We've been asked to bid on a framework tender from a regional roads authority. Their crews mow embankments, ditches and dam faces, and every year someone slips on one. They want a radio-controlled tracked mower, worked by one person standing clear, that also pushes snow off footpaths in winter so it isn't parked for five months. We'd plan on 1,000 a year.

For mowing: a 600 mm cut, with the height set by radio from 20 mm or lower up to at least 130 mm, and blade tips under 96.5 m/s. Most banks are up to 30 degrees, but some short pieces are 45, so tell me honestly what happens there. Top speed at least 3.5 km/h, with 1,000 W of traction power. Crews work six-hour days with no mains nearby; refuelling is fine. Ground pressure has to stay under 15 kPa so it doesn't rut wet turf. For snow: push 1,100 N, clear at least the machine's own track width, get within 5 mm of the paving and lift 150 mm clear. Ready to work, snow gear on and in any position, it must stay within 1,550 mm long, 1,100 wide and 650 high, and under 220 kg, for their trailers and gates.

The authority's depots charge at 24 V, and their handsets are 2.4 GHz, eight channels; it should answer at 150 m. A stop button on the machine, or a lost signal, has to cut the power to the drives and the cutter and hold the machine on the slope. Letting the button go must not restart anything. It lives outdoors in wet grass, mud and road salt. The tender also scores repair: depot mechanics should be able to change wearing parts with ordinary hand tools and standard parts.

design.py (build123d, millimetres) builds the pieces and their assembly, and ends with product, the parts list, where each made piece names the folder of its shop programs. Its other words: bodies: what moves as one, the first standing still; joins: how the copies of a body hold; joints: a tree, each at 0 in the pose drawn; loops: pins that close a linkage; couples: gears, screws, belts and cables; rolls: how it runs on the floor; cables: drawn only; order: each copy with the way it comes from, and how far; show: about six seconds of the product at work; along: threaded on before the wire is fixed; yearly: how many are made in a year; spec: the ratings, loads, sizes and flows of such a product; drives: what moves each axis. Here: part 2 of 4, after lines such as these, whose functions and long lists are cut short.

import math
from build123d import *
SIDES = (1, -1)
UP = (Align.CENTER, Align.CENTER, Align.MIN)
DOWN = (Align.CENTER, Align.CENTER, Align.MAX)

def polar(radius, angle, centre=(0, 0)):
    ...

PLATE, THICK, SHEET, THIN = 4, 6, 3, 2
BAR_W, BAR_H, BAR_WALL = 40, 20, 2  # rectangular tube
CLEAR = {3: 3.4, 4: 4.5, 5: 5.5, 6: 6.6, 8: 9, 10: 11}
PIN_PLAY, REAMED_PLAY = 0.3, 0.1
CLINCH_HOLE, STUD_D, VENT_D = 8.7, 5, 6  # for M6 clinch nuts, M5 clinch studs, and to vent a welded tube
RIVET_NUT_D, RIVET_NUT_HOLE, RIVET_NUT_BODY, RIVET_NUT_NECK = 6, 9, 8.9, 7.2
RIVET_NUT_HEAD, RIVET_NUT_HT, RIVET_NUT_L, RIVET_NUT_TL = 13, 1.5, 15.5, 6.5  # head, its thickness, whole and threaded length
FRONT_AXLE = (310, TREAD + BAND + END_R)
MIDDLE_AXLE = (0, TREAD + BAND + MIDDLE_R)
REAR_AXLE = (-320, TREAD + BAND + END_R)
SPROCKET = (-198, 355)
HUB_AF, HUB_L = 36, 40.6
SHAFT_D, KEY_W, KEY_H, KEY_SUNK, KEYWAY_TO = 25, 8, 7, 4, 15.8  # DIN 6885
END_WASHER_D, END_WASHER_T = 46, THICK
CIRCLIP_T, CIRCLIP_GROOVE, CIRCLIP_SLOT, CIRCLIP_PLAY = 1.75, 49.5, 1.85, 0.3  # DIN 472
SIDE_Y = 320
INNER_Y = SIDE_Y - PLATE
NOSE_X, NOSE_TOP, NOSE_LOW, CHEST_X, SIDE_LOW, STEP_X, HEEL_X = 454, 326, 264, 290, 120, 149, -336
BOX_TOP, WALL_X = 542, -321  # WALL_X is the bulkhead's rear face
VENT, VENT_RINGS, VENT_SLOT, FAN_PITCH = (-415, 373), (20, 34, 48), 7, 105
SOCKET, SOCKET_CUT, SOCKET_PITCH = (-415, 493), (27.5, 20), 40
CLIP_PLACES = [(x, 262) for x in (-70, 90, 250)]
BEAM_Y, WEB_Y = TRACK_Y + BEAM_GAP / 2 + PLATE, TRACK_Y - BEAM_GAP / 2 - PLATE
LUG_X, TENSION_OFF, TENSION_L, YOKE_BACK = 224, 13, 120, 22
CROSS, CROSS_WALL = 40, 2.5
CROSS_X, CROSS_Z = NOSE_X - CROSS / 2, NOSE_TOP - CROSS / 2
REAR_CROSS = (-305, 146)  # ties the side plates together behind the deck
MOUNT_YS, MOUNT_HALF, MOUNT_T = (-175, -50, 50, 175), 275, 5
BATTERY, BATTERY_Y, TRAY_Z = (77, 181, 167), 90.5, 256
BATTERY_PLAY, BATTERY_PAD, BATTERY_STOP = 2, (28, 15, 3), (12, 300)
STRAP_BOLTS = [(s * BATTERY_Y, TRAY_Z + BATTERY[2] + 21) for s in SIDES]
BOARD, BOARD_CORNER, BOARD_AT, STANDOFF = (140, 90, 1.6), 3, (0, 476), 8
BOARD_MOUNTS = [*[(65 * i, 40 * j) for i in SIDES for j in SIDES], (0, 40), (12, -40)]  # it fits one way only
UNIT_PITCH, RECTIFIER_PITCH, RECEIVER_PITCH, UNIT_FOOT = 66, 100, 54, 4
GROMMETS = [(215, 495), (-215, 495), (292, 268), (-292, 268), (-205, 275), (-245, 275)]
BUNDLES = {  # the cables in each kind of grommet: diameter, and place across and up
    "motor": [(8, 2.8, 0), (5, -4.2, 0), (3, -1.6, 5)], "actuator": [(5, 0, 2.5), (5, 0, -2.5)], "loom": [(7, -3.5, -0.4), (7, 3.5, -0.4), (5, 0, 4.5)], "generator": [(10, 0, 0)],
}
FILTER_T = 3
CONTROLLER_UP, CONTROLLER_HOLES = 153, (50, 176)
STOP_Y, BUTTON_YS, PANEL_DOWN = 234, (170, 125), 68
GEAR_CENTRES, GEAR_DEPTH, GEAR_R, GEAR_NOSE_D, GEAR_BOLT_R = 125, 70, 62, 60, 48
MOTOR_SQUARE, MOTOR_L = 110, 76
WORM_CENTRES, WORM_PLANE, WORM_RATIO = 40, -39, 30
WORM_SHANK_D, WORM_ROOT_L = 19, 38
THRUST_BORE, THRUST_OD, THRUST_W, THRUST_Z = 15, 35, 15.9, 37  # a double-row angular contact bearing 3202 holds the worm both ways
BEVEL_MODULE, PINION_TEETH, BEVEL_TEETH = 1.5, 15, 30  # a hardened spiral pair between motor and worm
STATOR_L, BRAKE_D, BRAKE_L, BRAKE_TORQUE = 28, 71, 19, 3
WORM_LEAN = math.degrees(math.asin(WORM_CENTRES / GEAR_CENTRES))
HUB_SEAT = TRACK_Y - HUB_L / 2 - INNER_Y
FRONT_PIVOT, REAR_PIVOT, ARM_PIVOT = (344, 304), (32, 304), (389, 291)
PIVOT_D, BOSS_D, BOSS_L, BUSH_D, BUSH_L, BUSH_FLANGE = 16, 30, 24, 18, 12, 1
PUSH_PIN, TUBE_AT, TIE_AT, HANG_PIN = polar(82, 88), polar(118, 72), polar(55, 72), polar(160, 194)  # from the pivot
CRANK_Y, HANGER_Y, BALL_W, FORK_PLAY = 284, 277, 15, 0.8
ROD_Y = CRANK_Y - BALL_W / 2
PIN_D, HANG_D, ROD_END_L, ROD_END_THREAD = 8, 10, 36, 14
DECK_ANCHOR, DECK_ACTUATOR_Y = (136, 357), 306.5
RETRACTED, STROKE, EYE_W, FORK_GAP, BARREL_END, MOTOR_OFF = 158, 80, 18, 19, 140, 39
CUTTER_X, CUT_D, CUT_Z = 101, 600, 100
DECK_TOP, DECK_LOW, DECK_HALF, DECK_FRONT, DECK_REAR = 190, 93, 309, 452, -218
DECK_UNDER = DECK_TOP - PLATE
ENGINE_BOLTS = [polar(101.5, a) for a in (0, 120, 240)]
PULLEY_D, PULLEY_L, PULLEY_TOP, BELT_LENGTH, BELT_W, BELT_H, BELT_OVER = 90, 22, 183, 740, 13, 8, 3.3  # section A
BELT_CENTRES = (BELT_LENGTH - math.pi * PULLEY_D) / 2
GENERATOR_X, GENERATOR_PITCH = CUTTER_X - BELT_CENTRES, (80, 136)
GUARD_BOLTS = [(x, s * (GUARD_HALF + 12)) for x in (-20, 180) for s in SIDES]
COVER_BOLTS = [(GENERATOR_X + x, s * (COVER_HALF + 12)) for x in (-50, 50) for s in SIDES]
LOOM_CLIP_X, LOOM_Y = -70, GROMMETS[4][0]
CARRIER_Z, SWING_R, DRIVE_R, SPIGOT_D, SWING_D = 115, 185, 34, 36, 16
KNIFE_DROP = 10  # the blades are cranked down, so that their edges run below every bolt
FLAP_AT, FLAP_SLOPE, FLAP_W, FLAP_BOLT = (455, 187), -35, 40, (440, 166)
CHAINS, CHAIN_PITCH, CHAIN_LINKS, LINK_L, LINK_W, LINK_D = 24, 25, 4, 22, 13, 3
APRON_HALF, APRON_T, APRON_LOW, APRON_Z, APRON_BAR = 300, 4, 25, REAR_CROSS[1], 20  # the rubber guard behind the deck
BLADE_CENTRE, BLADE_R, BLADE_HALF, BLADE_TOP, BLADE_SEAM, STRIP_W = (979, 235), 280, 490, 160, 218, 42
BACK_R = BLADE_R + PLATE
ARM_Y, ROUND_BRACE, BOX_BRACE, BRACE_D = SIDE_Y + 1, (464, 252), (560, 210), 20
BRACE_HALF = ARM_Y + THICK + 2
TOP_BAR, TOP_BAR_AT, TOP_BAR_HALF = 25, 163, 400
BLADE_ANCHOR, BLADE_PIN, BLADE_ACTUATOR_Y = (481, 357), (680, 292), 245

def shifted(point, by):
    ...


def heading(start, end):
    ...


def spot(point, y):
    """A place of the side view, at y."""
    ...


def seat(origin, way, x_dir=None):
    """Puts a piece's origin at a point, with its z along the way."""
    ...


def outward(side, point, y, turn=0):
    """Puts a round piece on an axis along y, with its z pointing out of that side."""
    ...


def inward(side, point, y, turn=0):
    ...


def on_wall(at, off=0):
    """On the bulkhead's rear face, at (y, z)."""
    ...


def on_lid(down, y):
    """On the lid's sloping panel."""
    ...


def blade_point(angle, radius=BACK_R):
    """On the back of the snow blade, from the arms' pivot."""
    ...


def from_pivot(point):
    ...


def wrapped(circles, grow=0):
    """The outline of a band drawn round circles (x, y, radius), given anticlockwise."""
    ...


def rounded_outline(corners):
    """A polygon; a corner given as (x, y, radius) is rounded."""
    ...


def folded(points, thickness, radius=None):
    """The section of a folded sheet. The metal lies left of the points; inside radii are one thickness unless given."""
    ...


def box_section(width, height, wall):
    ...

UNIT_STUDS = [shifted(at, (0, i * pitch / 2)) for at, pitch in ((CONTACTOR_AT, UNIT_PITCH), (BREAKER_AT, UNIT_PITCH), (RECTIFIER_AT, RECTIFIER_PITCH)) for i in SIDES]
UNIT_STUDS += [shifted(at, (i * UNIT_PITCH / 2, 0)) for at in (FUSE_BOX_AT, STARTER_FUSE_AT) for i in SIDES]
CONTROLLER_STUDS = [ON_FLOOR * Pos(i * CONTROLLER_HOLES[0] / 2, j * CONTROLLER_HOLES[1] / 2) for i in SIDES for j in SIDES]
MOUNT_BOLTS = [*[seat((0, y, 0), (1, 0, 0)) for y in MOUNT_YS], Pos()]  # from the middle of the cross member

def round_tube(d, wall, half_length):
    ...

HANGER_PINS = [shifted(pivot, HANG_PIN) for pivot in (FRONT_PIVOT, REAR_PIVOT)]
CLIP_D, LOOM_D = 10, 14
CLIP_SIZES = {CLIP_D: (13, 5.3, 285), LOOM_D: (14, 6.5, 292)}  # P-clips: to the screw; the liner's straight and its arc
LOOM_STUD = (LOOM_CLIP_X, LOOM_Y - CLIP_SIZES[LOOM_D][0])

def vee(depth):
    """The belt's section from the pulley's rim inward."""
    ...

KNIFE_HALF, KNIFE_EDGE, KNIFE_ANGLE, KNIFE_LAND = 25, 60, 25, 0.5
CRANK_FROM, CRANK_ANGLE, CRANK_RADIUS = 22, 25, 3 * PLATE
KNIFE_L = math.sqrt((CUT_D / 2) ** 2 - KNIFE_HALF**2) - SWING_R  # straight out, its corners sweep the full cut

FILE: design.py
def make_cutter_blade():
    """Turns clockwise seen from above. Bevelled on the leading edge, toward -y, and serrated on the other to mulch"""
    teeth = [(KNIFE_L - 8 * k, KNIFE_HALF - 7 * (k % 2), 1.5) for k in range(1, 7)]
    bevel = (PLATE - KNIFE_LAND) / math.tan(math.radians(KNIFE_ANGLE))
    crank_to = CRANK_FROM + KNIFE_DROP / math.tan(math.radians(CRANK_ANGLE))
    with BuildPart() as blade:
        side_view = folded([(-2 * KNIFE_HALF, 0), (CRANK_FROM, 0), (crank_to, -KNIFE_DROP), (2 * KNIFE_L, -KNIFE_DROP)], PLATE, CRANK_RADIUS)
        extrude(Plane.XZ * side_view, 2 * KNIFE_HALF, both=True)
        corners = [(-KNIFE_HALF, -KNIFE_HALF, 20), (KNIFE_L, -KNIFE_HALF), (KNIFE_L, KNIFE_HALF), *teeth, (-KNIFE_HALF, KNIFE_HALF, 20)]
        extrude(rounded_outline(corners), 2 * KNIFE_DROP, both=True, mode=Mode.INTERSECT)
        Hole((SWING_D + PIN_PLAY) / 2)
        with BuildSketch(Plane.YZ.offset(KNIFE_L - KNIFE_EDGE)):
            with Locations((0, -KNIFE_DROP)):
                Polygon((-KNIFE_HALF, KNIFE_LAND), (bevel - KNIFE_HALF, PLATE), (-KNIFE_HALF, PLATE), align=None)
        extrude(amount=KNIFE_EDGE, mode=Mode.SUBTRACT)
    return blade.part


BLADE_BOLT_AF, BLADE_BOLT_HEAD, BLADE_BOLT_L, BLADE_BOLT_THREAD, SHOULDER_L = 24, 7, 28, 19, CARRIER_Z - CUT_Z - KNIFE_DROP


def make_blade_bolt():
    """Shoulder bolt M12, hardened on head and shoulder, on which a blade swings"""
    with BuildPart() as bolt:
        with BuildSketch():
            RegularPolygon(BLADE_BOLT_AF / 2, 6, major_radius=False)
        extrude(amount=-BLADE_BOLT_HEAD)
        Cylinder(SWING_D / 2, SHOULDER_L, align=UP)
        Cylinder(12 / 2, BLADE_BOLT_L, align=UP)
        chamfer(bolt.edges().group_by(Axis.Z)[-1], 1.2)
    return bolt.part


# Snow blade


def make_snow_blade():
    """Rolled about its y axis."""
    with BuildPart() as blade:
        with BuildSketch(Plane.XZ):
            with BuildLine():
                CenterArc((0, 0), BLADE_R, BLADE_TOP, BLADE_SEAM - BLADE_TOP)
                CenterArc((0, 0), BACK_R, BLADE_TOP, BLADE_SEAM - BLADE_TOP)
                for angle in (BLADE_TOP, BLADE_SEAM):
                    Line(polar(BLADE_R, angle), polar(BACK_R, angle))
            make_face()
        extrude(amount=BLADE_HALF, both=True)
        fillet(blade.edges().filter_by(lambda e: e.length < 2 * PLATE and e.center().Z > 0), 15)
    return blade.part


STRIP_ANGLE, STRIP_LAND = 45, 1.5


def make_edge_strip():
    """Butt-welded under the blade; its face is z = 0, and its lower edge is bevelled behind."""
    with BuildPart() as strip:
        Box(2 * BLADE_HALF, STRIP_W, THICK, align=(Align.CENTER, Align.MIN, Align.MIN))
        chamfer(strip.edges().filter_by(Axis.X).group_by(Axis.Z)[-1].sort_by(Axis.Y)[-1], THICK - STRIP_LAND)
    return strip.part


def make_blade_arm():
    """Curves down from its pivot and ends in a rib behind the blade."""
    top, low, rib = TOP_BAR_AT + 3, BLADE_SEAM - 8, BACK_R + 20
    with BuildPart() as arm:
        with BuildSketch():
            Circle(25)
            with BuildLine():
                ThreePointArc(polar(25, 60), from_pivot((564, 238)), blade_point(182, rib))
                RadiusArc(blade_point(182, rib), blade_point(top, rib), rib)
                Line(blade_point(top, rib), blade_point(top))
                RadiusArc(blade_point(top), blade_point(low), -BACK_R)
                Polyline(blade_point(low), blade_point(low, BACK_R + 6), blade_point(192.5, rib))
                ThreePointArc(blade_point(192.5, rib), from_pivot((564, 182)), polar(25, 232))
                Line(polar(25, 232), polar(25, 60))
            make_face()
        extrude(amount=THICK)
        Hole((PIVOT_D + REAMED_PLAY) / 2)
        with Locations(from_pivot(ROUND_BRACE)):
            Hole((BRACE_D + PIN_PLAY) / 2)
        with Locations(from_pivot(BOX_BRACE)):
            Hole(VENT_D / 2)  # vents the box brace
    return arm.part


def make_round_brace():
    return round_tube(BRACE_D, BAR_WALL, BRACE_HALF)


def make_box_brace():
    with BuildPart() as brace:
        extrude(box_section(BAR_H, BAR_W, BAR_WALL), ARM_Y, both=True)
    return brace.part


def make_top_bar():
    with BuildPart() as bar:
        extrude(box_section(TOP_BAR, TOP_BAR, BAR_WALL), TOP_BAR_HALF, both=True)
    return bar.part


def make_blade_lug():
    pin, top, low = from_pivot(BLADE_PIN), TOP_BAR_AT + 3, 177
    with BuildPart() as lug:
        with BuildSketch():
            with BuildLine():
                RadiusArc(blade_point(top), blade_point(low), -BACK_R)
                Polyline(blade_point(low), blade_point(low, BACK_R + 6), polar(12, 215, pin))
                RadiusArc(polar(12, 215, pin), polar(12, 80, pin), 12)
                Line(polar(12, 80, pin), blade_point(top))
            make_face()
        extrude(amount=PLATE)
        with Locations(pin):
            Hole((PIN_D + PIN_PLAY) / 2)
    return lug.part


def make_mount_angle():
    """Its origin is the middle of the cross member."""
    corner, end = CROSS / 2 + MOUNT_T, 2 - CROSS / 2
    with BuildPart() as angle:
        extrude(Plane.XZ * folded([(corner, end), (corner, corner), (end, corner)], MOUNT_T), MOUNT_HALF, both=True)
        with Locations(*MOUNT_BOLTS):
            Hole(CLEAR[8] / 2, CROSS)
    return angle.part


def make_mount_horn():
    """Its origin is the actuator's pin."""
    foot, heel, toe = NOSE_TOP + MOUNT_T - BLADE_ANCHOR[1], NOSE_X - CROSS + 4 - BLADE_ANCHOR[0], NOSE_X - MOUNT_T - BLADE_ANCHOR[0]
    with BuildPart() as horn:
        with BuildSketch():
            with BuildLine():
                Line((heel, foot), (toe, foot))
                RadiusArc((toe, foot), polar(12, 285), 60)
                CenterArc((0, 0), 12, 285, 145)
                RadiusArc(polar(12, 70), (heel, foot), -52)
            make_face()
        extrude(amount=PLATE)
        Hole((PIN_D + PIN_PLAY) / 2)
    return horn.part


def make_relay_board():
    """Holds the stop circuit, reverses the actuators and works starter and ignition"""
    with BuildPart() as board:
        with BuildSketch():
            RectangleRounded(*BOARD[:2], BOARD_CORNER)
            with Locations(*BOARD_MOUNTS):
                Circle(3.2 / 2, mode=Mode.SUBTRACT)
        extrude(amount=BOARD[2])
    return board.part


# Gearmotor, bought: z runs along the output shaft from the face on the side plate, y up to the motor

MOTOR_AT = (0, GEAR_CENTRES)
WORM = seat((*MOTOR_AT, WORM_PLANE), (*polar(1, WORM_LEAN - 90), 0))  # z from the motor's axis down past the wheel
WORM_REACH = math.sqrt(GEAR_CENTRES**2 - WORM_CENTRES**2)
PINION_R, BEVEL_R = BEVEL_MODULE * PINION_TEETH / 2, BEVEL_MODULE * BEVEL_TEETH / 2
BEVEL_TOE, BEVEL_GAP, BEVEL_BACK = 0.7, 0.5, 5  # the pair is drawn as its pitch cones, from heel to toe and a little apart
MOTOR_END = -GEAR_DEPTH - MOTOR_L
BRAKE_Z = MOTOR_END + 12
STATOR_Z, DISC_Z, DISC_T = BRAKE_Z + BRAKE_L + 4, BRAKE_Z + BRAKE_L - 4.6, 2.5
MOTOR_SOCKET, ENCODER_SOCKET = (MOTOR_SQUARE / 2, GROMMETS[0][0] - INNER_Y), (32, MOTOR_END - 14)  # across and along the motor, on its rear side
OUTPUT_BEARINGS, ROTOR_BEARINGS = (-66, 42), (MOTOR_END + 2, -GEAR_DEPTH - 10)
WORM_BEARING_Z = WORM_REACH + 20  # the bearing at the worm's far end floats


def ring(bore, outside, width):
    with BuildPart() as part:
        Cylinder(outside / 2, width, align=UP)
        Hole(bore / 2)
    return part.part


def make_gear_case():
    shoulder, top = MOTOR_SQUARE / 2 + 2, GEAR_CENTRES + MOTOR_SQUARE / 2 + 2
    with BuildPart() as case:
        extrude(wrapped([(0, 0, GEAR_R), (shoulder - 16, top - 16, 16), (16 - shoulder, top - 16, 16)]), GEAR_DEPTH, dir=(0, 0, -1))
        chamfer(case.faces().sort_by(Axis.Z)[0].edges(), 2)
        Cylinder(GEAR_NOSE_D / 2, 66, align=UP)
        chamfer(case.edges().group_by(Axis.Z)[-1], 1)
        with Locations((0, 0, -GEAR_DEPTH)):
            Cylinder(40, 7, align=DOWN)  # bearing cap
        with Locations((0, 0, WORM_PLANE)):
            Cylinder(35, 28, mode=Mode.SUBTRACT)
            with Locations(MOTOR_AT):
                Cylinder(34, 48, mode=Mode.SUBTRACT)
                Cylinder(10, GEAR_DEPTH, align=DOWN, mode=Mode.SUBTRACT)
        with Locations(WORM):
            Cylinder(13, WORM_BEARING_Z + 8, align=UP, mode=Mode.SUBTRACT)
            with Locations((0, 0, THRUST_Z)):
                Cylinder(THRUST_OD / 2, THRUST_W, align=UP, mode=Mode.SUBTRACT)
        with Locations((0, 0, OUTPUT_BEARINGS[0])):
            Cylinder(47 / 2, 140, align=UP, mode=Mode.SUBTRACT)
        with PolarLocations(GEAR_BOLT_R, 4):
            Hole(8 / 2, 16)  # M8
        with Locations(*[seat((s * (GEAR_R - 3), 50, -GEAR_DEPTH / 3), (s, 0, 0)) for s in SIDES]):
            Cylinder(7, 4, align=UP)  # grease plugs
    return case.part


def make_motor_housing():
    with BuildPart() as housing:
        with BuildSketch(Plane.XY.offset(-GEAR_DEPTH)) as flange:
            Rectangle(MOTOR_SQUARE, MOTOR_SQUARE)
            chamfer(flange.vertices(), 5)
        extrude(amount=-MOTOR_L)
        with Locations((0, 0, -GEAR_DEPTH - 12)):
            with GridLocations(MOTOR_SQUARE - 14, MOTOR_SQUARE - 14, 2, 2):
                Box(18, 18, MOTOR_L, align=DOWN, mode=Mode.SUBTRACT)
            with GridLocations(MOTOR_SQUARE - 18, MOTOR_SQUARE - 18, 2, 2):
                Cylinder(5, 6, align=DOWN)  # screw heads
        with PolarLocations(MOTOR_SQUARE / 2, 4):
            with Locations(*[(0, y, MOTOR_END) for y in (-28, -18, 18, 28)]):
                Box(3, 3, MOTOR_L - 14, align=UP, mode=Mode.SUBTRACT)  # flutes
        with Locations((0, 0, BRAKE_Z)):
            Cylinder(48, MOTOR_L - 22, align=UP, mode=Mode.SUBTRACT)
        Hole(32 / 2)
    return housing.part


def make_motor_stator():
    with BuildPart() as stator:
        with Locations((0, 0, STATOR_Z)):
            add(ring(54, 96, STATOR_L))
        with PolarLocations(35, 12):
            Hole(5)
    return stator.part


def make_motor_rotor():
    with BuildPart() as rotor:
        with Locations((0, 0, MOTOR_END - 12)):
            Cylinder(11.9 / 2, WORM_PLANE - MOTOR_END - 4, align=UP)
            Cylinder(18, 2, align=UP)  # encoder disc
        with Locations((0, 0, STATOR_Z)):
            Cylinder(26.5, STATOR_L, align=UP)
        with Locations((0, 0, WORM_PLANE - BEVEL_R)):
            Cone(PINION_R - BEVEL_GAP, BEVEL_TOE * PINION_R - BEVEL_GAP, (1 - BEVEL_TOE) * BEVEL_R, align=UP)  # bevel pinion
    return rotor.part


def make_brake_body():
    """Coil, springs, armature and back plate in the motor's rear end; drawn released"""
    with BuildPart() as brake:
        with Locations((0, 0, BRAKE_Z)):
            add(ring(34, BRAKE_D, BRAKE_L))
        with Locations((0, 0, DISC_Z - 0.1)):
            Cylinder(BRAKE_D / 2 - 5, DISC_T + 0.2, align=UP, mode=Mode.SUBTRACT)
    return brake.part


def make_brake_disc():
    """Lined on both faces, and splined to the rotor's shaft"""
    with BuildPart() as disc:
        with Locations((0, 0, DISC_Z)):
            Cylinder(BRAKE_D / 2 - 6, DISC_T, align=UP)
            Cylinder(11, 10)
            Hole(11.9 / 2)
    return disc.part


def make_encoder_cap():
    with BuildPart() as cap:
        with BuildSketch(Plane.XY.offset(MOTOR_END)) as outline:
            Rectangle(64, 64)
            chamfer(outline.vertices(), 9)
        extrude(amount=-28)
        fillet(cap.faces().sort_by(Axis.Z)[0].edges(), 2)
        with PolarLocations(32, 2, 90):
            with Locations(*[(0, y, MOTOR_END) for y in (-15, -5, 5, 15)]):
                Box(3, 4, 24, align=DOWN, mode=Mode.SUBTRACT)  # flutes
        with Locations((0, 0, MOTOR_END)):
            Cylinder(27, 24, align=DOWN, mode=Mode.SUBTRACT)
    return cap.part


def make_worm_shaft():
    """Drawn in one with the bevel gear, whose hub clamps the thrust bearing against the shank"""
    with BuildPart() as worm:
        with Locations((0, 0, PINION_R)):
            Cone(BEVEL_TOE * BEVEL_R - BEVEL_GAP, BEVEL_R - BEVEL_GAP, (1 - BEVEL_TOE) * PINION_R, align=DOWN)  # bevel gear
            Cylinder(BEVEL_R - BEVEL_GAP, BEVEL_BACK, align=UP)
            Cylinder(WORM_SHANK_D / 2, WORM_REACH - WORM_ROOT_L / 2 - PINION_R, align=UP)
            Cylinder(9.9 / 2, WORM_BEARING_Z + 7 - PINION_R, align=UP)
        with Locations((0, 0, THRUST_Z)):
            add(ring(THRUST_BORE - 0.1, THRUST_OD, THRUST_W), mode=Mode.SUBTRACT)  # journal
        with Locations(*[(0, 0, WORM_REACH + 6 * k) for k in range(-2, 3)]):
            Cylinder(11, 3)
        with Locations((0, 0, WORM_REACH)):
            Cylinder(7, WORM_ROOT_L)
    return worm.part


def make_worm_wheel():
    with BuildPart() as bronze:
        with Locations((0, 0, WORM_PLANE - 10)):
            add(ring(SHAFT_D, 2 * (WORM_CENTRES - 11.5), 20))
    return bronze.part


def key_seat(length, at):
    """Room for a parallel key on the +x side of a shaft along z."""
    with BuildPart() as room:
        with BuildSketch(Plane.YZ.offset(SHAFT_D / 2 - KEY_SUNK)):
            with Locations((0, at)):
                SlotOverall(length, KEY_W, rotation=90)
        extrude(amount=KEY_H)
    return room.part


def make_output_seal():
    """Rotary shaft seal 25 x 47 x 7; its lip is drawn as moulded, smaller than the shaft."""
    shaft, bore = SHAFT_D / 2, 47 / 2
    section = [(bore + 0.1, 0), (bore + 0.1, 7), (shaft + 1.5, 7), (shaft + 1.4, 5), (shaft - 0.4, 2), (shaft + 1.6, 0.4), (shaft + 2.4, 1), (shaft + 2.4, 5), (bore - 2, 5), (bore - 2, 0)]
    with BuildPart() as seal:
        revolve(Plane.XZ * rounded_outline(section), Axis.Z)
    return seal.part


SHAFT_END, END_THREAD = HUB_SEAT + HUB_L - 1, 24


def make_output_shaft():
    with BuildPart() as shaft:
        with Locations((0, 0, OUTPUT_BEARINGS[0] + 1)):
            Cylinder(SHAFT_D / 2, SHAFT_END - OUTPUT_BEARINGS[0] - 1, align=UP)
        chamfer(shaft.edges().group_by(Axis.Z)[-1], 1)
        with Locations((0, 0, HUB_SEAT)):
            Cylinder(END_WASHER_D / 2, 6, align=DOWN)
        add(key_seat(32, HUB_SEAT + HUB_L / 2), mode=Mode.SUBTRACT)
        with Locations((0, 0, SHAFT_END)):
            Hole(10 / 2, END_THREAD)  # M10
    return shaft.part


# Linear actuator, bought: the rear pin lies along y, the rod points to +z, the motor lies at +x


def make_actuator_housing():
    with BuildPart() as housing:
        with BuildSketch(Plane.XZ):
            Circle(10)
            Rectangle(20, 17, align=(Align.CENTER, Align.MIN))
            Circle((PIN_D + 0.2) / 2, mode=Mode.SUBTRACT)
        extrude(amount=EYE_W / 2, both=True)
        gear_case = [(-11, -11, 10), (MOTOR_OFF, 0, 20), (-11, 11, 10)]
        for start, end, grow in ((16, 33, 0), (33, 34, -0.8), (34, 42, 0)):  # its cover, the seam and the base
            extrude(Plane.XY.offset(start) * wrapped(gear_case, grow), end - start, dir=(0, 0, 1))
        with Locations((MOTOR_OFF, 0, 16)):
            Cylinder(5, 5, align=DOWN)  # cable gland
        with BuildSketch(Plane.XY.offset(42)):
            RectangleRounded(38, 36, 6)
        extrude(amount=10)
        with BuildSketch(Plane.XY.offset(52)):  # fluted barrel
            RectangleRounded(34, 32, 5)
            with Locations(*[(i * 7, j * 16.5) for i in SIDES for j in SIDES], *[(i * 17.5, j * 6) for i in SIDES for j in SIDES]):
                Circle(2.5, mode=Mode.SUBTRACT)
        extrude(amount=BARREL_END - 60)
        with BuildSketch(Plane.XY.offset(BARREL_END - 8)):  # wiper cap
            RectangleRounded(36, 32, 5)
        extrude(amount=8)
        with Locations((0, 0, BARREL_END)):
            with GridLocations(26, 22, 2, 2):
                Cylinder(2.8, 2, align=UP)  # screw heads
        with Locations((0, 0, 42)):
            Cylinder(20.2 / 2, BARREL_END, align=UP, mode=Mode.SUBTRACT)
            Cylinder(10 / 2, BARREL_END - 44, align=UP)  # lead screw
    return housing.part


def make_actuator_motor():
    with BuildPart() as motor:
        with Locations((MOTOR_OFF, 0, 42)):
            Cylinder(19, 78, align=UP)
            fillet(motor.edges().group_by(Axis.Z)[-1], 3)
            Cylinder(7, 81, align=UP)
        with Locations((MOTOR_OFF, 0, 50), (MOTOR_OFF, 0, 113)):
            add(ring(37, 40, 0.8), mode=Mode.SUBTRACT)  # seams of its end shields
    return motor.part


def make_actuator_rod():
    """Its origin is the front pin."""
    length = RETRACTED - 42
    with BuildPart() as rod:
        with Locations((0, 0, 10)):
            Cylinder(20 / 2, length + 10, align=DOWN)
        chamfer(rod.edges().group_by(Axis.Z)[-1], 1.5)
        with Locations(*[(0, s * (EYE_W / 2 + 2), 0) for s in SIDES]):
            Box(20, 4, 32, mode=Mode.SUBTRACT)
        with Locations((0, 0, -14)):
            Cylinder(10.2 / 2, length, align=DOWN, mode=Mode.SUBTRACT)
        with Locations(Plane.XZ):
            Hole((PIN_D + 0.2) / 2)
    return rod.part


# Engine, bought: its origin is the crankshaft on the mounting face; the cylinder points to +x

SHROUD_Z, SHROUD_TOP, SHROUD_R, RECOIL_TOP = 172, 232, 118, 280
SHOULDER_Z = PULLEY_TOP - DECK_TOP
CRANK_END, GENERATOR_END = CARRIER_Z + 2 - DECK_TOP, PULLEY_TOP - PULLEY_L + 1 - DECK_TOP
CRANK_KEY, GENERATOR_KEY = (50, SHOULDER_Z - 27), (20, SHOULDER_Z - 10.5)  # length and middle


def make_engine_block():
    with BuildPart() as block:
        with BuildSketch():
            Circle(94)
            for x, y in ENGINE_BOLTS:
                add(wrapped([(0, 0, 50), (x, y, 14)]))
        extrude(amount=16)
        Cylinder(40, PLATE, align=DOWN)
        Cylinder(88, SHROUD_Z - 4, align=UP)
        with Locations((0, 0, 58)):
            Cylinder(92, 8, align=UP)  # joint of sump and crankcase
        with Locations((140, 0, 119)):
            Box(160, 88, 84)
        with Locations(*[(x, 0, SHROUD_Z) for x in range(104, 200, 10)]):
            Box(3, 124, 104, align=DOWN)  # cooling fins
        with BuildSketch(Plane.YZ.offset(202)):  # cylinder head
            with Locations((0, 124)):
                RectangleRounded(140, 88, 8)
        extrude(amount=20)
        with Locations(*[(222, y, 104) for y in range(-62, -20, 9)]):
            Box(16, 3, 44)
        with BuildSketch(Plane.YZ.offset(222)):  # valve cover
            with Locations((28, 118)):
                RectangleRounded(80, 72, 10)
        extrude(amount=5)
        with BuildSketch(Plane.YZ.offset(227)):
            with Locations((28, 116)):
                RectangleRounded(68, 56, 14)
        extrude(amount=14, taper=12)
        with Locations(*[seat((227, 28 + i * 33, 118 + j * 29), (1, 0, 0)) for i in SIDES for j in SIDES]):
            Cylinder(4, 5, align=UP)
        with Locations(seat((205, 66, 132), (0, 1, 0))):  # carburettor and its bowl
            Cylinder(17, 76, align=UP)
            Cylinder(4, 92, align=UP)
        with Locations((205, 108, 92)):
            Cylinder(23, 68, align=UP)
        with Locations((-44, -108, 16)):
            Box(26, 76, 34, align=UP)  # oil filler's boss
        with Locations((0, 0, 14)):
            Cylinder(78, 142, align=UP, mode=Mode.SUBTRACT)
        with Locations(seat((0, 0, 119), (1, 0, 0))):
            Cylinder(35, 200, align=UP, mode=Mode.SUBTRACT)
        Hole(32.1 / 2)
        with Locations(*ENGINE_BOLTS):
            Hole(8 / 2, 20)  # M8
    return block.part


def make_engine_shroud():
    with BuildPart() as shroud:
        extrude(Plane.XY.offset(SHROUD_Z) * wrapped([(0, 0, SHROUD_R), (208, -54, 26), (208, 54, 26)]), SHROUD_TOP - SHROUD_Z, dir=(0, 0, 1))
        with BuildSketch(Plane.XZ):  # the top falls toward the head
            with BuildLine():
                Polyline((105, SHROUD_TOP), (105, SHROUD_TOP + 5), (240, SHROUD_TOP + 5), (240, SHROUD_TOP - 26))
                TangentArc((105, SHROUD_TOP), (240, SHROUD_TOP - 26), tangent=(1, 0))
            make_face()
        extrude(amount=SHROUD_R, both=True, mode=Mode.SUBTRACT)
        fillet(shroud.edges().filter_by(lambda e: e.bounding_box().min.Z > SHROUD_Z + 20 and not (e.geom_type == GeomType.LINE and abs(e.center().Y) < 1)), 10)
        with BuildSketch(Plane.XY.offset(SHROUD_TOP - 22)):  # raised wedge down the middle
            Polygon((108, -72), (218, -34), (218, 34), (108, 72), (158, 0), align=None)
        with BuildSketch(Plane((160, 0, SHROUD_TOP - 2), (1, 0, -0.16), (0.16, 0, 1))):
            Polygon((-48, -62), (52, -26), (52, 26), (-48, 62), (6, 0), align=None)
        loft(ruled=True)
        with Locations(*[(x, s * (100 - x / 6), SHROUD_TOP - 1) for x in (84, 92, 100) for s in SIDES]):
            Box(3, 16, 5)
        with Locations((0, 0, SHROUD_Z)):
            Cylinder(SHROUD_R - 14, SHROUD_TOP - SHROUD_Z - 4, align=UP, mode=Mode.SUBTRACT)
        Hole(88)
    return shroud.part


def make_engine_recoil():
    """The cord starter's cage, with its handle."""
    rise = RECOIL_TOP - SHROUD_TOP
    windows = [Rot(0, 0, 60 * group + 30 + 9.5 * k) * Pos(86, 0, SHROUD_TOP + z) for group in (0, 1, 2, 4, 5) for k in range(-2, 3) for z in (12, 22, 32)]
    slots = [Rot(0, 0, 15 * k) * Pos(53, 0, RECOIL_TOP) for k in range(24)]
    side_window, top_slot = Box(34, 10.5, 7.5), Box(28, 6, 24)
    with BuildPart() as cage:
        outside = [(92, 0), (103, 0), (103, 5), (97, 5), (77, rise - 6, 5), (0, rise), (0, rise - 4), (73, rise - 9), (92, 4)]
        revolve(Plane.XZ * Pos(0, SHROUD_TOP) * rounded_outline(outside), Axis.Z)
        with Locations((0, 0, RECOIL_TOP - 4)):
            Cylinder(34, 5, align=UP)
        with PolarLocations(98, 3):
            with Locations((0, 0, SHROUD_TOP + 5)):
                Cylinder(4.5, 8, align=UP)  # cap nuts
        with Locations(seat((-44, -70, SHROUD_TOP + 26), (-0.85, -0.3, 0.45))):
            Cone(6, 10, 62, align=UP)
        with Locations(seat((-100, -90, SHROUD_TOP + 56), (0, 0.8, 0.6))):
            Cylinder(10, 74)
        add([place * side_window for place in windows] + [place * top_slot for place in slots], clean=False, mode=Mode.SUBTRACT)
    return cage.part


def make_engine_tank():
    with BuildPart() as tank:
        with BuildSketch(Plane.XY.offset(132)):
            with Locations((-112, 0)):
                RectangleRounded(104, 264, 32)
        extrude(amount=104)
        fillet(tank.faces().filter_by(Plane.XY).edges(), 12)
        Cylinder(SHROUD_R, 2 * RECOIL_TOP, mode=Mode.SUBTRACT)
        with Locations((-100, 100, 230)):
            Cylinder(20, 18, align=UP)
        with BuildSketch(Plane.XY.offset(246)):  # filler cap
            with Locations((-100, 100)):
                Circle(28)
                with PolarLocations(30, 8):
                    Circle(5, mode=Mode.SUBTRACT)
        extrude(amount=21)
    return tank.part


def make_engine_air_cleaner():
    with BuildPart() as cleaner:
        with Locations(Location((176, 126, 160), (0, 0, -11))):
            Box(124, 72, 62, align=UP)
        fillet(cleaner.edges().filter_by(Axis.Z), 26)
        fillet(cleaner.faces().sort_by(Axis.Z)[-1].edges(), 12)
        with BuildSketch(Plane.XY.offset(160)):
            with Locations(Location((176, 126), -11)):
                RectangleRounded(130, 76, 28)
        extrude(amount=9)
        with BuildSketch(Plane.XY.offset(222)):  # knob
            with Locations((158, 130)):
                Circle(18)
                with PolarLocations(20, 6):
                    Circle(5, mode=Mode.SUBTRACT)
        extrude(amount=12)
    return cleaner.part


def make_engine_silencer():
    with BuildPart() as silencer:
        with Locations((172, -116, 118)):
            Box(126, 72, 98)
        fillet(silencer.edges().filter_by(Axis.Y), 22)
        fillet(silencer.faces().sort_by(Axis.Y)[0].edges(), 8)
        with Locations(seat((211, -70, 124), (0, -1, 0))):
            Cylinder(9, 12, align=UP)
        with Locations(*[(235, -112, z) for z in (104, 118, 132)]):
            Box(6, 44, 6, mode=Mode.SUBTRACT)  # louvres of the heat guard
    return silencer.part


def make_engine_starter():
    with BuildPart() as starter:
        with Locations((18, -124, 72)):
            Cylinder(30, SHROUD_Z - 72, align=UP)
        fillet(starter.edges().group_by(Axis.Z)[0], 6)
        with Locations((18, -138, SHROUD_Z)):
            Sphere(17)
    return starter.part


def make_engine_oil_filler():
    with BuildPart() as filler:
        with Locations((-44, -133, 50)):
            Cylinder(9, 146, align=UP)
        with BuildSketch(Plane((-44, -139, 190), z_dir=(0, -0.5, 0.87))):
            Circle(18)
            with PolarLocations(19, 12):
                Circle(2.5, mode=Mode.SUBTRACT)
        extrude(amount=18)
    return filler.part


def make_engine_plug_cap():
    with BuildPart() as cap:
        with Locations(seat((222, -44, 142), (1, 0, 0))):
            Cylinder(9, 22, align=UP)
        with Locations(seat((242, -56, 134), (0, 0.83, 0.55))):
            Cylinder(8, 42, align=UP)
    return cap.part


def make_engine_brake():
    """Spring-applied shoe at the flywheel's rim, with the magnet that holds it off; drawn released"""
    with BuildPart() as brake:
        with Locations((0, 0, SHROUD_Z + 6)):
            add(ring(169, 2 * (SHROUD_R - 14), 22))
        with Locations((-SHROUD_R, 0, SHROUD_Z)):
            Box(SHROUD_R, 60, 2 * SHROUD_R, mode=Mode.INTERSECT)
    return brake.part


def keyed_shaft(end, key):
    """The end of a shaft that points down through the deck."""
    with BuildPart() as shaft:
        with Locations((0, 0, SHOULDER_Z)):
            Cylinder(32 / 2, 40, align=UP)
            Cylinder(SHAFT_D / 2, SHOULDER_Z - end, align=DOWN)
        chamfer(shaft.edges().group_by(Axis.Z)[0], 1)
        add(key_seat(*key), mode=Mode.SUBTRACT)
        with Locations((0, 0, end)):
            Hole(10 / 2, END_THREAD)  # M10
    return shaft.part


def make_crankshaft():
    with BuildPart() as shaft:
        add(keyed_shaft(CRANK_END, CRANK_KEY))
        Cylinder(32 / 2, SHROUD_TOP + 20, align=UP)
        with Locations((0, 0, 119)):
            Cylinder(58, 60)
            Cylinder(60, 26, mode=Mode.SUBTRACT)
        with Locations((29, 0, 119)):
            Cylinder(15, 26)  # crank pin
        with Locations((0, 0, SHROUD_Z - 4)):
            Cylinder(24, 8, align=UP)
        with Locations((0, 0, SHROUD_Z + 4)):
            Cylinder(84, 26, align=UP)  # flywheel
        with PolarLocations(62, 12):
            with Locations((0, 0, SHROUD_Z + 30)):
                Box(40, 3, 22, align=UP)  # fan
    return shaft.part

# Generator and belt, bought


def make_generator_stator():
    with BuildPart() as stator:
        with BuildSketch():
            RectangleRounded(GENERATOR_PITCH[0] + 20, GENERATOR_PITCH[1] + 20, 10)
        extrude(amount=18)
        with Locations((0, 0, 18)):
            Cylinder(65, 92, align=UP)
        fillet(stator.edges().group_by(Axis.Z)[-1], 8)
        with PolarLocations(65, 18):
            with Locations((0, 0, 60)):
                Box(10, 8, 64, mode=Mode.SUBTRACT)
        with Locations((0, 0, 26)):
            Cylinder(38.5, 70, align=UP, mode=Mode.SUBTRACT)
        Hole(32.1 / 2, 104)
        with GridLocations(*GENERATOR_PITCH, 2, 2):
            Hole(8 / 2, 18)  # M8
    return stator.part


def make_generator_rotor():
    with BuildPart() as rotor:
        add(keyed_shaft(GENERATOR_END, GENERATOR_KEY))
        Cylinder(32 / 2, 103.9, align=UP)
        with Locations((0, 0, 26.1)):
            Cylinder(38, 66, align=UP)
    return rotor.part


def make_v_belt():
    with BuildPart() as belt:
        with BuildSketch(mode=Mode.PRIVATE) as run:
            SlotCenterToCenter(BELT_CENTRES, PULLEY_D)
        with BuildSketch(Plane.XZ.shift_origin((BELT_CENTRES / 2, 0, 0))):
            Polygon(*vee(BELT_H), align=None)
        sweep(path=run.wire())
    return belt.part


def make_chain():
    """The first link lies under the flap; the others hang from its lower crown, at the origin, and are drawn at rest"""
    r, side = (LINK_W - LINK_D) / 2, (LINK_L - LINK_W) / 2 + LINK_D
    with BuildPart() as link:
        with BuildLine(Plane.YZ):
            Line((-r, 0), (-r, side))
            ThreePointArc((-r, side), (0, side + r), (r, side))
            Line((r, side), (r, -side))
            ThreePointArc((r, -side), (0, -side - r), (-r, -side))
            Line((-r, -side), (-r, 0))
        with BuildSketch():
            with Locations((0, -r)):
                Circle(LINK_D / 2)
        sweep()
    hanging = [Location((0, 0, (k + 1) * (LINK_D + 0.02) - (2 * k + 1) * (side + r)), (0, 0, 90 - 90 * k)) for k in range(CHAIN_LINKS - 1)]
    return Part([place * link.part.solid() for place in (Rot(0, -90 - FLAP_SLOPE, 0) * Pos(0, 0, side + r), *hanging)])


# Electrics, bought

TERMINAL = (20, 72)  # from the middle of a battery's top


def make_battery():
    with BuildPart() as battery:
        Box(*BATTERY, align=UP)
        fillet(battery.edges(), 3)
        with Locations(*[(-TERMINAL[0], s * TERMINAL[1], BATTERY[2]) for s in SIDES]):
            Cylinder(7, 8, align=UP)
    return battery.part


def make_battery_pad():
    """Foam, drawn free; a battery squeezes it by a third."""
    with BuildPart() as pad:
        Box(*BATTERY_PAD, align=UP)
    return pad.part


def footed(width, pitch):
    """A unit's base, with two M5 holes on y."""
    with BuildPart() as base:
        with BuildSketch():
            RectangleRounded(width, pitch + 14, 5)
            with GridLocations(0, pitch, 1, 2):
                Circle(CLEAR[5] / 2, mode=Mode.SUBTRACT)
        extrude(amount=UNIT_FOOT)
    return base.part


def make_contactor():
    with BuildPart() as contactor:
        add(footed(44, UNIT_PITCH))
        Cylinder(22, 56, align=UP)
        with GridLocations(24, 0, 2, 1):
            Cylinder(4, 68, align=UP)
    return contactor.part


def make_breaker():
    with BuildPart() as breaker:
        add(footed(48, UNIT_PITCH))
        Box(48, 46, 34, align=UP)
        Box(10, 24, 42, align=UP)
        with GridLocations(32, 0, 2, 1):
            Cylinder(3, 46, align=UP)
    return breaker.part


FUSE_H, FUSE_POLES = 30, 14


def make_fuse_holder():
    """Lies across the bulkhead, with a snap-on cover."""
    with BuildPart() as holder:
        add(Rot(0, 0, 90) * footed(30, UNIT_PITCH))
        Box(46, 28, FUSE_H, align=UP)
        fillet(holder.edges().group_by(Axis.Z)[-1], 3)
    return holder.part


def make_rectifier():
    with BuildPart() as rectifier:
        add(footed(84, RECTIFIER_PITCH))
        Box(84, 80, 20, align=UP)
        with GridLocations(10, 0, 9, 1):
            Box(3, 80, 36, align=UP)
    return rectifier.part


def make_controller():
    with BuildPart() as controller:
        with BuildSketch():
            RectangleRounded(96, CONTROLLER_HOLES[1] + 16, 5)
            with GridLocations(*CONTROLLER_HOLES, 2, 2):
                Circle(CLEAR[5] / 2, mode=Mode.SUBTRACT)
        extrude(amount=UNIT_FOOT)
        Box(96, 156, 36, align=UP)
        with Locations((24, 0)):
            with GridLocations(8, 0, 6, 1):
                Box(2.5, 156, 48, align=UP)
        with Locations((-24, 0)):
            Box(24, 140, 48, align=UP)  # terminal rail
    return controller.part


def make_receiver():
    with BuildPart() as receiver:
        with BuildSketch():
            SlotCenterToCenter(RECEIVER_PITCH, 10)
            with GridLocations(RECEIVER_PITCH, 0, 2, 1):
                Circle(CLEAR[3] / 2, mode=Mode.SUBTRACT)
        extrude(amount=3)
        Box(42, 28, 15, align=UP)
        Cone(3, 4.5, 48, align=DOWN)  # the aerial reaches through the bulkhead
    return receiver.part


def make_fan_filter():
    """A frame with a stainless mesh, inside each vent; the mesh is drawn as its bars"""
    with BuildPart() as screen:
        with BuildSketch():
            RectangleRounded(120, 120, 6)
            Circle(57, mode=Mode.SUBTRACT)
            with GridLocations(FAN_PITCH, FAN_PITCH, 2, 2):
                Circle(CLEAR[4] / 2, mode=Mode.SUBTRACT)
        extrude(amount=FILTER_T)
        with PolarLocations(0, 4, 0, 180):
            Box(116, 2, 1, align=UP)
    return screen.part


def make_fan_frame():
    with BuildPart() as frame:
        with BuildSketch(Plane.XY, Plane.XY.offset(21)):
            RectangleRounded(120, 120, 6)
        extrude(amount=4)
        Cylinder(59.8, 25, align=UP)
        Hole(115.6 / 2)
        with GridLocations(FAN_PITCH, FAN_PITCH, 2, 2):
            Cylinder(5, 25, align=UP)  # closed corners, which bear the screws' pull
            Hole(4.3 / 2)
        with PolarLocations(0, 2, 45, 180):
            Box(118, 5, 3, align=UP)
        Cylinder(21, 3, align=UP)
        Cylinder(4, 18, align=UP)
    return frame.part


def make_fan_rotor():
    with BuildPart() as rotor:
        with Locations((0, 0, 3.1)):
            Cylinder(21, 20, align=UP)
        with PolarLocations(37, 7):
            with Locations(Location((0, 0, 13.5), (35, 0, 0))):
                Box(37, 26, 1.5)
        Cylinder(4.05, 18.1, align=UP, mode=Mode.SUBTRACT)
    return rotor.part


def make_charging_socket():
    """As on electric bicycles: its middle pin lies across, so that no mains lead goes in."""
    with BuildPart() as socket:
        with BuildSketch():
            add(wrapped([(20, 0, 5), (13, 10, 2), (-13, 10, 2), (-20, 0, 5), (-13, -10, 2), (13, -10, 2)]))
            with GridLocations(SOCKET_PITCH, 0, 2, 1):
                Circle(CLEAR[3] / 2, mode=Mode.SUBTRACT)
        extrude(amount=3)
        with BuildSketch():
            RectangleRounded(SOCKET_CUT[0] - 0.4, SOCKET_CUT[1] - 0.4, 2.3)
        extrude(amount=-18)
        with BuildSketch(Plane.XY.offset(3)):
            Polygon((-12.3, -8.3), (12.3, -8.3), (12.3, 3.3), (7.3, 8.3), (-7.3, 8.3), (-12.3, 3.3), align=None)
        extrude(amount=-16.5, mode=Mode.SUBTRACT)
        with Locations((-7, -2, -12), (7, -2, -12), Location((0, 2, -12), (0, 0, 90))):
            Box(2, 4, 26)
    return socket.part


def make_stop_body():
    with BuildPart() as body:
        Cylinder(29.5 / 2, 11, align=UP)
        fillet(body.edges().group_by(Axis.Z)[-1], 1.2)
        Cylinder(22 / 2, 13, align=DOWN)
        with Locations((0, 0, 11)):
            Hole(9.05, 6)
    return body.part


def make_stop_head():
    with BuildPart() as head:
        with Locations((0, 0, 20)):
            Cylinder(20, 19, align=UP)
            fillet(head.edges().group_by(Axis.Z)[-1], 9)
            Cylinder(9, 10, align=DOWN)
    return head.part


def make_stop_nut():
    with BuildPart() as nut:
        with Locations((0, 0, -THIN)):
            Cylinder(29 / 2, 6, align=DOWN)
        with PolarLocations(29 / 2, 12):
            Hole(1.45)
        Hole(22 / 2)
    return nut.part


def make_stop_contacts():
    with BuildPart() as contacts:
        with Locations((0, 0, -13)):
            Box(29.5, 29.5, 6, align=DOWN)
            with GridLocations(10, 0, 2, 1):
                Box(9.7, 38, 34, align=DOWN)
    return contacts.part


def make_push_button():
    with BuildPart() as button:
        Cylinder(11, 2, align=UP)
        Cylinder(7.25, 2.5, align=UP)
        Cylinder(19 / 2, 16, align=DOWN)
        Cylinder(8, 30, align=DOWN)
    return button.part


def make_grommet(bundle):
    """Closed, and pierced to fit its cables."""
    with BuildPart() as grommet:
        with Locations((0, 0, 1), (0, 0, -SHEET - 1)):
            Cylinder(24 / 2, 2)
        Cylinder(20 / 2, SHEET, align=DOWN)
        for d, across, up in BUNDLES[bundle]:
            with Locations((across, up)):
                Hole((d + 0.1) / 2)
    return grommet.part


MOTOR_PLUG, SIGNAL_PLUG, POWER_PLUG = (22, 26), (12, 20), (26, 32)  # diameter and length


def make_plug(d, length):
    """A keyed plug with a threaded ring, on its unit's socket at z = 0."""
    with BuildPart() as plug:
        Cylinder(0.4 * d, length, align=UP)
        with Locations((0, 0, 0.15 * length)):
            Cylinder(d / 2, 0.4 * length, align=UP)
        chamfer(plug.edges().group_by(Axis.Z)[-1], 0.5)
    return plug.part


LEAD_NECK, LEAD_SOCKET_L, LEAD_PLUG_L = 10, 26, 22


def make_lead_socket():
    """Ends the frame's lead to a snow blade actuator; a P-clip holds its neck."""
    with BuildPart() as socket:
        Cylinder(CLIP_D / 2, 2 * LEAD_NECK)
        with Locations((0, 0, LEAD_NECK)):
            Cylinder(13 / 2, LEAD_SOCKET_L - LEAD_NECK, align=UP)
    return socket.part


def make_lead_plug():
    with BuildPart() as plug:
        Cylinder(14 / 2, 10, align=UP)
        Cylinder(11 / 2, LEAD_PLUG_L, align=UP)
        chamfer(plug.edges().group_by(Axis.Z)[-1], 1.5)
    return plug.part


CLIP_W, CLIP_T, CLIP_LINER, CLIP_LEGS = 12, 0.8, 1.5, 1.8


def clip_height(d):
    return d / 2 + CLIP_LINER + CLIP_T


def make_clip_band(d):
    """P-clip; the cables run along y above the origin, and its stud stands at +x."""
    height, hole = clip_height(d), CLIP_SIZES[d][0]
    r, bend, upper, end = height - CLIP_T / 2, 1.5 + CLIP_T / 2, CLIP_LEGS - CLIP_T / 2, hole + 6
    fall = math.degrees(math.asin((height - upper - bend) / (r + bend)))
    heel = polar(r + bend, fall)[0]
    with BuildPart() as band:
        with BuildLine(Plane.XZ) as path:
            Line((end, CLIP_T / 2), (0, CLIP_T / 2))
            CenterArc((0, height), r, -90, -270 - fall)
            CenterArc((heel, upper + bend), bend, 180 - fall, 90 + fall)
            Line((heel, upper), (end, upper))
        with BuildSketch(Plane((end, 0, CLIP_T / 2), (0, 1, 0), (-1, 0, 0))):
            Rectangle(CLIP_W, CLIP_T)
        sweep(path=path.line)
        with Locations((hole, 0)):
            Hole(5.3 / 2)
        fillet(band.edges().filter_by(Axis.Z).group_by(Axis.X)[-1], 0.4 * CLIP_W)
    return band.part


def make_clip_liner(d):
    _, straight, arc = CLIP_SIZES[d]
    with BuildPart() as liner:
        with BuildSketch(Plane.YZ) as channel:
            with Locations((0, CLIP_LINER / 2)):
                Rectangle(CLIP_W + 2.4, CLIP_LINER + 2 * CLIP_T)
            with Locations((0, CLIP_T / 2)):
                Rectangle(CLIP_W + 0.1, CLIP_T + 0.1, mode=Mode.SUBTRACT)
            with Locations((0, -0.5)):
                Rectangle(CLIP_W - 4, 1.2, mode=Mode.SUBTRACT)
        extrude(amount=straight)
        revolve(channel.sketch, Axis((0, 0, clip_height(d)), (0, 1, 0)), arc)
        split(bisect_by=Plane.XY)
    return liner.part


# Standard parts

ACROSS_FLATS = {3: 5.5, 4: 7, 5: 8, 6: 10, 8: 13, 10: 16, 12: 18}
WASHER = {8: (8.4, 16, 1.6), 10: (10.5, 20, 2), 16: (17, 30, 3)}  # ISO 7089
CLEVIS = {8: (14, 3, 2, 3.5, 1.6), 10: (18, 4, 3.2, 4.5, 2.5), 16: (25, 4.5, 4, 6, 3.2)}  # ISO 2341: head, its height, cross hole, end; R-clip's wire
FLANGED = {6: (10, 6.6, 14.2), 8: (13, 8.1, 18), 10: (15, 9.2, 22.3)}  # DIN 6921: across flats, height, flange


def shank(d, length):
    with BuildPart() as screw:
        Cylinder(d / 2, length, align=DOWN)
        chamfer(screw.edges().group_by(Axis.Z)[0], 0.1 * d)
    return screw.part


def hex_head(across_flats, height):
    with BuildPart() as head:
        with BuildSketch():
            RegularPolygon(across_flats / 2, 6, major_radius=False)
        extrude(amount=height)
        Cone(0.475 * across_flats + 1.732 * height, 0.475 * across_flats, height, align=UP, mode=Mode.INTERSECT)
    return head.part


def make_hex_bolt(d, length):
    with BuildPart() as bolt:
        add(hex_head(ACROSS_FLATS[d], {8: 5.3, 10: 6.4}[d]))
        add(shank(d, length))
    return bolt.part


def make_flange_bolt(d, length):
    across_flats, height, flange = FLANGED[d]
    with BuildPart() as bolt:
        add(hex_head(across_flats, height))
        Cylinder(flange / 2, 0.18 * d, align=UP)
        add(shank(d, length))
    return bolt.part


def make_screw(d, length, head, height, crown=0.4):
    """A round-headed screw with a hexagon socket."""
    with BuildPart() as screw:
        Cylinder(head / 2, height, align=UP)
        fillet(screw.edges().group_by(Axis.Z)[-1], crown)
        with BuildSketch(Plane.XY.offset(height)):
            RegularPolygon(0.35 * d, 6, major_radius=False)
        extrude(amount=-height / 2, mode=Mode.SUBTRACT)
        add(shank(d, length))
    return screw.part


def make_nut(d, height, across_flats=None, insert=0):
    across_flats = across_flats or ACROSS_FLATS[d]
    with BuildPart() as nut:
        add(hex_head(across_flats, height))
        if insert:
            Cylinder(0.46 * across_flats, height + insert, align=UP)
        Hole(d / 2)
    return nut.part


def make_clinch_nut():
    with BuildPart() as nut:
        Cylinder(11 / 2, 4, align=UP)
        Cylinder(CLINCH_HOLE / 2, 0.9, align=DOWN)
        Hole(6 / 2)
    return nut.part


def make_rivet_nut():
    """Drawn before it is set."""
    with BuildPart() as nut:
        Cylinder(RIVET_NUT_HEAD / 2, RIVET_NUT_HT, align=UP)
        Cylinder(RIVET_NUT_BODY / 2, RIVET_NUT_L - RIVET_NUT_HT, align=DOWN)
        chamfer(nut.faces().sort_by(Axis.Z)[0].edges(), 0.4)
        with Locations((0, 0, (RIVET_NUT_HT - RIVET_NUT_L) / 2 - 0.3)):
            with PolarLocations(RIVET_NUT_BODY / 2, 24):  # straight knurl
                Box(0.3, 0.06 * RIVET_NUT_BODY, RIVET_NUT_L - RIVET_NUT_HT - 0.6, mode=Mode.SUBTRACT)
        Cylinder(RIVET_NUT_D / 2, 3 * RIVET_NUT_L, mode=Mode.SUBTRACT)
        with Locations((0, 0, RIVET_NUT_HT - RIVET_NUT_L + RIVET_NUT_TL)):  # the neck that folds
            Cylinder(RIVET_NUT_NECK / 2, RIVET_NUT_L, align=UP, mode=Mode.SUBTRACT)
    return nut.part


def make_stud(length):
    """Its head lies flush in the sheet's far face, at z = 0."""
    with BuildPart() as stud:
        Cylinder(STUD_D / 2, length, align=UP)
        chamfer(stud.edges().group_by(Axis.Z)[-1], 0.6)
    return stud.part


def make_standoff():
    with BuildPart() as standoff:
        add(hex_head(ACROSS_FLATS[3], STANDOFF))
        add(shank(3, 4))
        with Locations((0, 0, STANDOFF)):
            Hole(3 / 2, 6)
    return standoff.part


def make_clevis_pin(d, length):
    """The cross hole runs along x."""
    head, height, hole, end, _ = CLEVIS[d]
    with BuildPart() as pin:
        add(shank(d, length))
        Cylinder(head / 2, height, align=UP)
        chamfer(pin.edges().group_by(Axis.Z)[-1], 0.1 * d)
        with Locations(seat((0, 0, end - length), (1, 0, 0))):
            Hole(hole / 2)
    return pin.part


def make_r_clip(d):
    """DIN 11024, on a pin of diameter d along z; its loop lies toward -x."""
    wire = CLEVIS[d][4]
    grip, loop, bend, y = (d + wire) / 2 + 0.05, 2.4 * wire, 2 * wire, 3.2 * wire
    x = math.sqrt((grip + bend) ** 2 - y**2)
    back = -x - math.sqrt((bend + loop) ** 2 - (y - loop) ** 2)
    f, g, tip = loop / (loop + bend), grip / (grip + bend), d / 2 + 4 * wire
    with BuildPart() as clip:
        with BuildLine() as path:
            Line((tip, 0), (back, 0))
            a = TangentArc((back, 0), (back + f * (-x - back), loop + f * (y - loop)), tangent=(-1, 0))
            b = TangentArc(a @ 1, (-g * x, g * y), tangent=a % 1)
            c = TangentArc(b @ 1, (g * x, g * y), tangent=b % 1)
            TangentArc(c @ 1, (x + 0.77 * bend, y - 0.64 * bend), tangent=c % 1)
        with BuildSketch(Plane((tip, 0, 0), z_dir=(-1, 0, 0))):
            Circle(wire / 2)
        sweep(path=path.line)
    return clip.part


def make_bush():
    """Drawn to its nominal sizes: pressed into an H7 seat, its bore comes to E10, with 0.02 to 0.1 of play on the pin."""
    with BuildPart() as bush:
        with Locations((0, 0, BUSH_FLANGE - BUSH_L)):
            Cylinder(BUSH_D / 2, BUSH_L, align=UP)
        chamfer(bush.edges().filter_by(GeomType.CIRCLE).sort_by(Axis.Z)[0], 0.8, 0.8 * math.tan(math.radians(30)), reference=bush.faces().filter_by(GeomType.CYLINDER)[0])
        Cylinder(24 / 2, BUSH_FLANGE, align=UP)
        Cylinder(PIVOT_D / 2, 3 * BUSH_L, mode=Mode.SUBTRACT)
        rims = bush.edges().filter_by(GeomType.CIRCLE).group_by(Axis.Z)[-1].sort_by(SortBy.RADIUS)
        chamfer(rims[0], 0.3 * BUSH_FLANGE)
        fillet(rims[-1], 0.2 * BUSH_FLANGE)
    return bush.part


def make_circlip():
    with BuildPart() as circlip:
        with BuildSketch():
            Circle(CIRCLIP_GROOVE / 2)
            with Locations((0, -0.9)):
                Circle(CIRCLIP_GROOVE / 2 - 3.5, mode=Mode.SUBTRACT)
            with Locations((-6, -21), (6, -21)):
                Circle(2.8)
                Circle(1.25, mode=Mode.SUBTRACT)
            Rectangle(7.3, CIRCLIP_GROOVE, align=(Align.CENTER, Align.MAX), mode=Mode.SUBTRACT)
        extrude(amount=CIRCLIP_T)
    return circlip.part


def make_key(length):
    with BuildPart() as key:
        with BuildSketch():
            SlotOverall(length, KEY_W)
        extrude(amount=KEY_H)
    return key.part


BALL_D = 15.88


def make_rod_end():
    """Its ball's bore runs along y, its shank down z."""
    with BuildPart() as end:
        Cylinder(11, 9, rotation=(90, 0, 0))
        fillet(end.edges().filter_by(GeomType.CIRCLE), 1.35)
        with Locations((0, 0, -ROD_END_L)):
            Cylinder(12.5 / 2, ROD_END_L - 9.5, align=UP)
            with BuildSketch(Plane.XY.offset(-ROD_END_L)):
                RegularPolygon(14 / 2, 6, major_radius=False)
        extrude(amount=5)
        with Locations((0, 0, -ROD_END_L)):
            Hole(8 / 2, 16)  # M8
        with Locations(Plane.XZ.offset(4.5), Plane.XZ.offset(-4.5)):
            Cylinder(8.85, 0.9, mode=Mode.SUBTRACT)
        Sphere(BALL_D / 2 + 0.03, mode=Mode.SUBTRACT)
    return end.part


def make_rod_end_ball():
    with BuildPart() as ball:
        Sphere(BALL_D / 2)
        Cylinder(10.4 / 2, BALL_W, rotation=(90, 0, 0))
        Box(BALL_D, BALL_W, BALL_D, mode=Mode.INTERSECT)
        with Locations(Plane.XZ):
            Hole(PIN_D / 2)
    return ball.part


# Places

CUTTER, GENERATOR = Pos(CUTTER_X, 0, DECK_TOP), Pos(GENERATOR_X, 0, DECK_TOP)
PULLEY_Z = PULLEY_TOP - PULLEY_L / 2
AXLES = [(s, at) for s in SIDES for at in (FRONT_AXLE, MIDDLE_AXLE, REAR_AXLE)]
ENDS = [(s, end, at) for s in SIDES for end, at in zip(SIDES, (FRONT_AXLE, REAR_AXLE))]
TENSIONERS = [(s, end, at, face, out) for face, out in ((BEAM_Y, 1), (WEB_Y, -1)) for s, end, at in ENDS]  # one at each end of an axle
PIVOTS = [(s, at) for s in SIDES for at in (FRONT_PIVOT, REAR_PIVOT, ARM_PIVOT)]
PUSH_PINS = [shifted(pivot, PUSH_PIN) for pivot in (FRONT_PIVOT, REAR_PIVOT)]
GEARMOTORS = [seat(spot(SPROCKET, s * INNER_Y), (0, s, 0), (-s, 0, 0)) for s in SIDES]
ACTUATORS = [(s * y, anchor, pin) for y, anchor, pin in ((DECK_ACTUATOR_Y, DECK_ANCHOR, PUSH_PINS[0]), (BLADE_ACTUATOR_Y, BLADE_ANCHOR, BLADE_PIN)) for s in SIDES]
FORK_YS = (BLADE_ACTUATOR_Y + FORK_GAP / 2, BLADE_ACTUATOR_Y - FORK_GAP / 2 - PLATE)
SWINGS = [Pos(CUTTER_X, 0, CUT_Z + KNIFE_DROP) * Rot(0, 0, turn) * Pos(SWING_R, 0) for turn in (0, 180)]
STOP = on_lid(PANEL_DOWN, STOP_Y)
FAN = inward(1, VENT, INNER_Y - FILTER_T)
HOODS = [outward(s, VENT, SIDE_Y, 90) for s in SIDES]
APRON = seat((REAR_CROSS[0] + CROSS / 2, 0, APRON_Z), (1, 0, 0), (0, 1, 0))

ROD_ENDS = [seat(spot(at, s * ROD_Y), (end, 0, 0), (0, 0, 1)) for s in SIDES for end, at in zip(SIDES, PUSH_PINS)]
CLIPS = [inward(s, at, INNER_Y, 270) * Pos(-CLIP_SIZES[CLIP_D][0], 0) for s in SIDES for at in CLIP_PLACES]
LOOM_CLIP = Location((LOOM_CLIP_X, LOOM_Y, DECK_TOP), (0, 0, -90))
RUN_Y, RUN_Z = INNER_Y - clip_height(CLIP_D), CLIP_PLACES[0][1] + CLIP_SIZES[CLIP_D][0]  # of the cables in the side clips
LEAD_SOCKETS = [seat((CLIP_PLACES[-1][0], s * RUN_Y, RUN_Z), (1, 0, 0)) for s in SIDES]
MOTOR_PLUGS, ENCODER_PLUGS = (
    [seat((SPROCKET[0] - across, s * (INNER_Y + along), GROMMETS[0][1]), (-1, 0, 0)) for s in SIDES] for across, along in (MOTOR_SOCKET, ENCODER_SOCKET)
)
GENERATOR_PLUG, ENGINE_PLUG = seat((GENERATOR_X - 65, 0, DECK_TOP + 96), (-1, 0, 0)), seat((CUTTER_X + 18, -154, DECK_TOP + 100), (0, -1, 0))
FRONT_CROSS = Pos(CROSS_X, 0, CROSS_Z)
BATTERY_PADS = [  # in the tray's sides, and under the straps' lips
    *[seat((WALL_X - BATTERY[0] / 2, s * (BATTERY_Y + BATTERY[1] / 2 + BATTERY_PLAY), TRAY_Z + 14), (0, -s, 0), (1, 0, 0)) for s in SIDES],
    *[seat((WALL_X - BATTERY[0] - BATTERY_PLAY, s * BATTERY_Y, TRAY_Z + BATTERY[2] - 12), (1, 0, 0), (0, 1, 0)) for s in SIDES],
]

# Clinch studs: a place on the sheet's near face, the sheet's thickness, and that of what the nut clamps
STUDS = [
    *[(on_wall(at), SHEET, UNIT_FOOT) for at in UNIT_STUDS], *[(place, SHEET, UNIT_FOOT) for place in CONTROLLER_STUDS],
    *[(inward(s, at, INNER_Y), PLATE, CLIP_LEGS) for s in SIDES for at in CLIP_PLACES], (Pos(*LOOM_STUD, DECK_TOP), PLATE, CLIP_LEGS),
]

# Clevis pins: name, diameter, length, side, place, y under the head, y of the face that the far washer lies on, turn of the R-clip
FORK_Y = FORK_YS[0] + PLATE
PINS = [
    *[("Pivot pin", 16, 50, s, at, SIDE_Y + 3, CRANK_Y - PIN_PLAY, turn) for s in SIDES for at, turn in ((FRONT_PIVOT, 300), (REAR_PIVOT, 180))],
    *[("Pivot pin", 16, 50, s, ARM_PIVOT, ARM_Y + THICK + 3, INNER_Y - BOSS_L - 1, 90 + 20 * s) for s in SIDES],
    *[("Hanger pin", 10, 22, s, at, HANGER_Y, CRANK_Y + THICK + PIN_PLAY, 200) for s in SIDES for at in HANGER_PINS],
    *[("Actuator pin", 8, 35, s, at, y + 1.6, y - 2 * PLATE - FORK_GAP, 270) for at, y in ((DECK_ANCHOR, SIDE_Y), (BLADE_ANCHOR, FORK_Y), (BLADE_PIN, FORK_Y)) for s in SIDES],
]
HEAD_WASHERS = [p for p in PINS if p[0] != "Hanger pin"]


def under_head(pin):
    """The place of a clevis pin; z points out of its head."""
    *_, side, at, head, face, turn = pin
    return (outward if head > face else inward)(side, at, head, turn)


def pins(name):
    return [under_head(pin) for pin in PINS if pin[0] == name]


def pin_washers(d):
    far = [under_head(pin) * hung(0, 0, -abs(pin[5] - pin[6])) for pin in PINS if pin[1] == d]
    return far + [under_head(pin) * hung(0, 0, 0) for pin in HEAD_WASHERS if pin[1] == d]


def r_clips(d):
    return [under_head(pin) * Pos(0, 0, CLEVIS[d][3] - pin[2]) for pin in PINS if pin[1] == d]


def actuator(y, anchor, pin, at):
    slope = heading(anchor, pin)
    return seat(spot(at, y), spot(polar(1, slope), 0), spot(polar(1, slope + 90), 0))


def deck_actuator_plug(k):
    """Under the gear case."""
    return actuator(*ACTUATORS[k], DECK_ANCHOR) * seat((-21, 0, 26), (-1, 0, 0))


def key_place(shaft, at):
    """A key on the +x side of a shaft along z."""
    return shaft * seat((SHAFT_D / 2 - KEY_SUNK, 0, at), (1, 0, 0), (0, 0, 1))


def tensioner(side, end, axle, face, out, x):
    """On a tension screw, x from the middle of the beam; z points to the middle."""
    return seat((end * x, side * (face + out * TENSION_OFF), axle[1]), (-end, 0, 0), (0, 0, 1))


def copies(piece, places):
    return [place * piece for place in places]


def hung(x, y, z):
    """Upside down: a bolt that goes in from below."""
    return Pos(x, y, z) * Rot(180, 0, 0)


CLINCH_NUTS = [
    *[on_wall(at) * hung(0, 0, -SHEET) for at in STRAP_BOLTS],
    *[Pos(x, y, DECK_TOP) for x, y in GUARD_BOLTS], *[hung(x, y, DECK_UNDER) for x, y in COVER_BOLTS],
]


if __name__ == "__main__":
    keyed = [gearmotor * Rot(0, 0, 90) for gearmotor in GEARMOTORS]
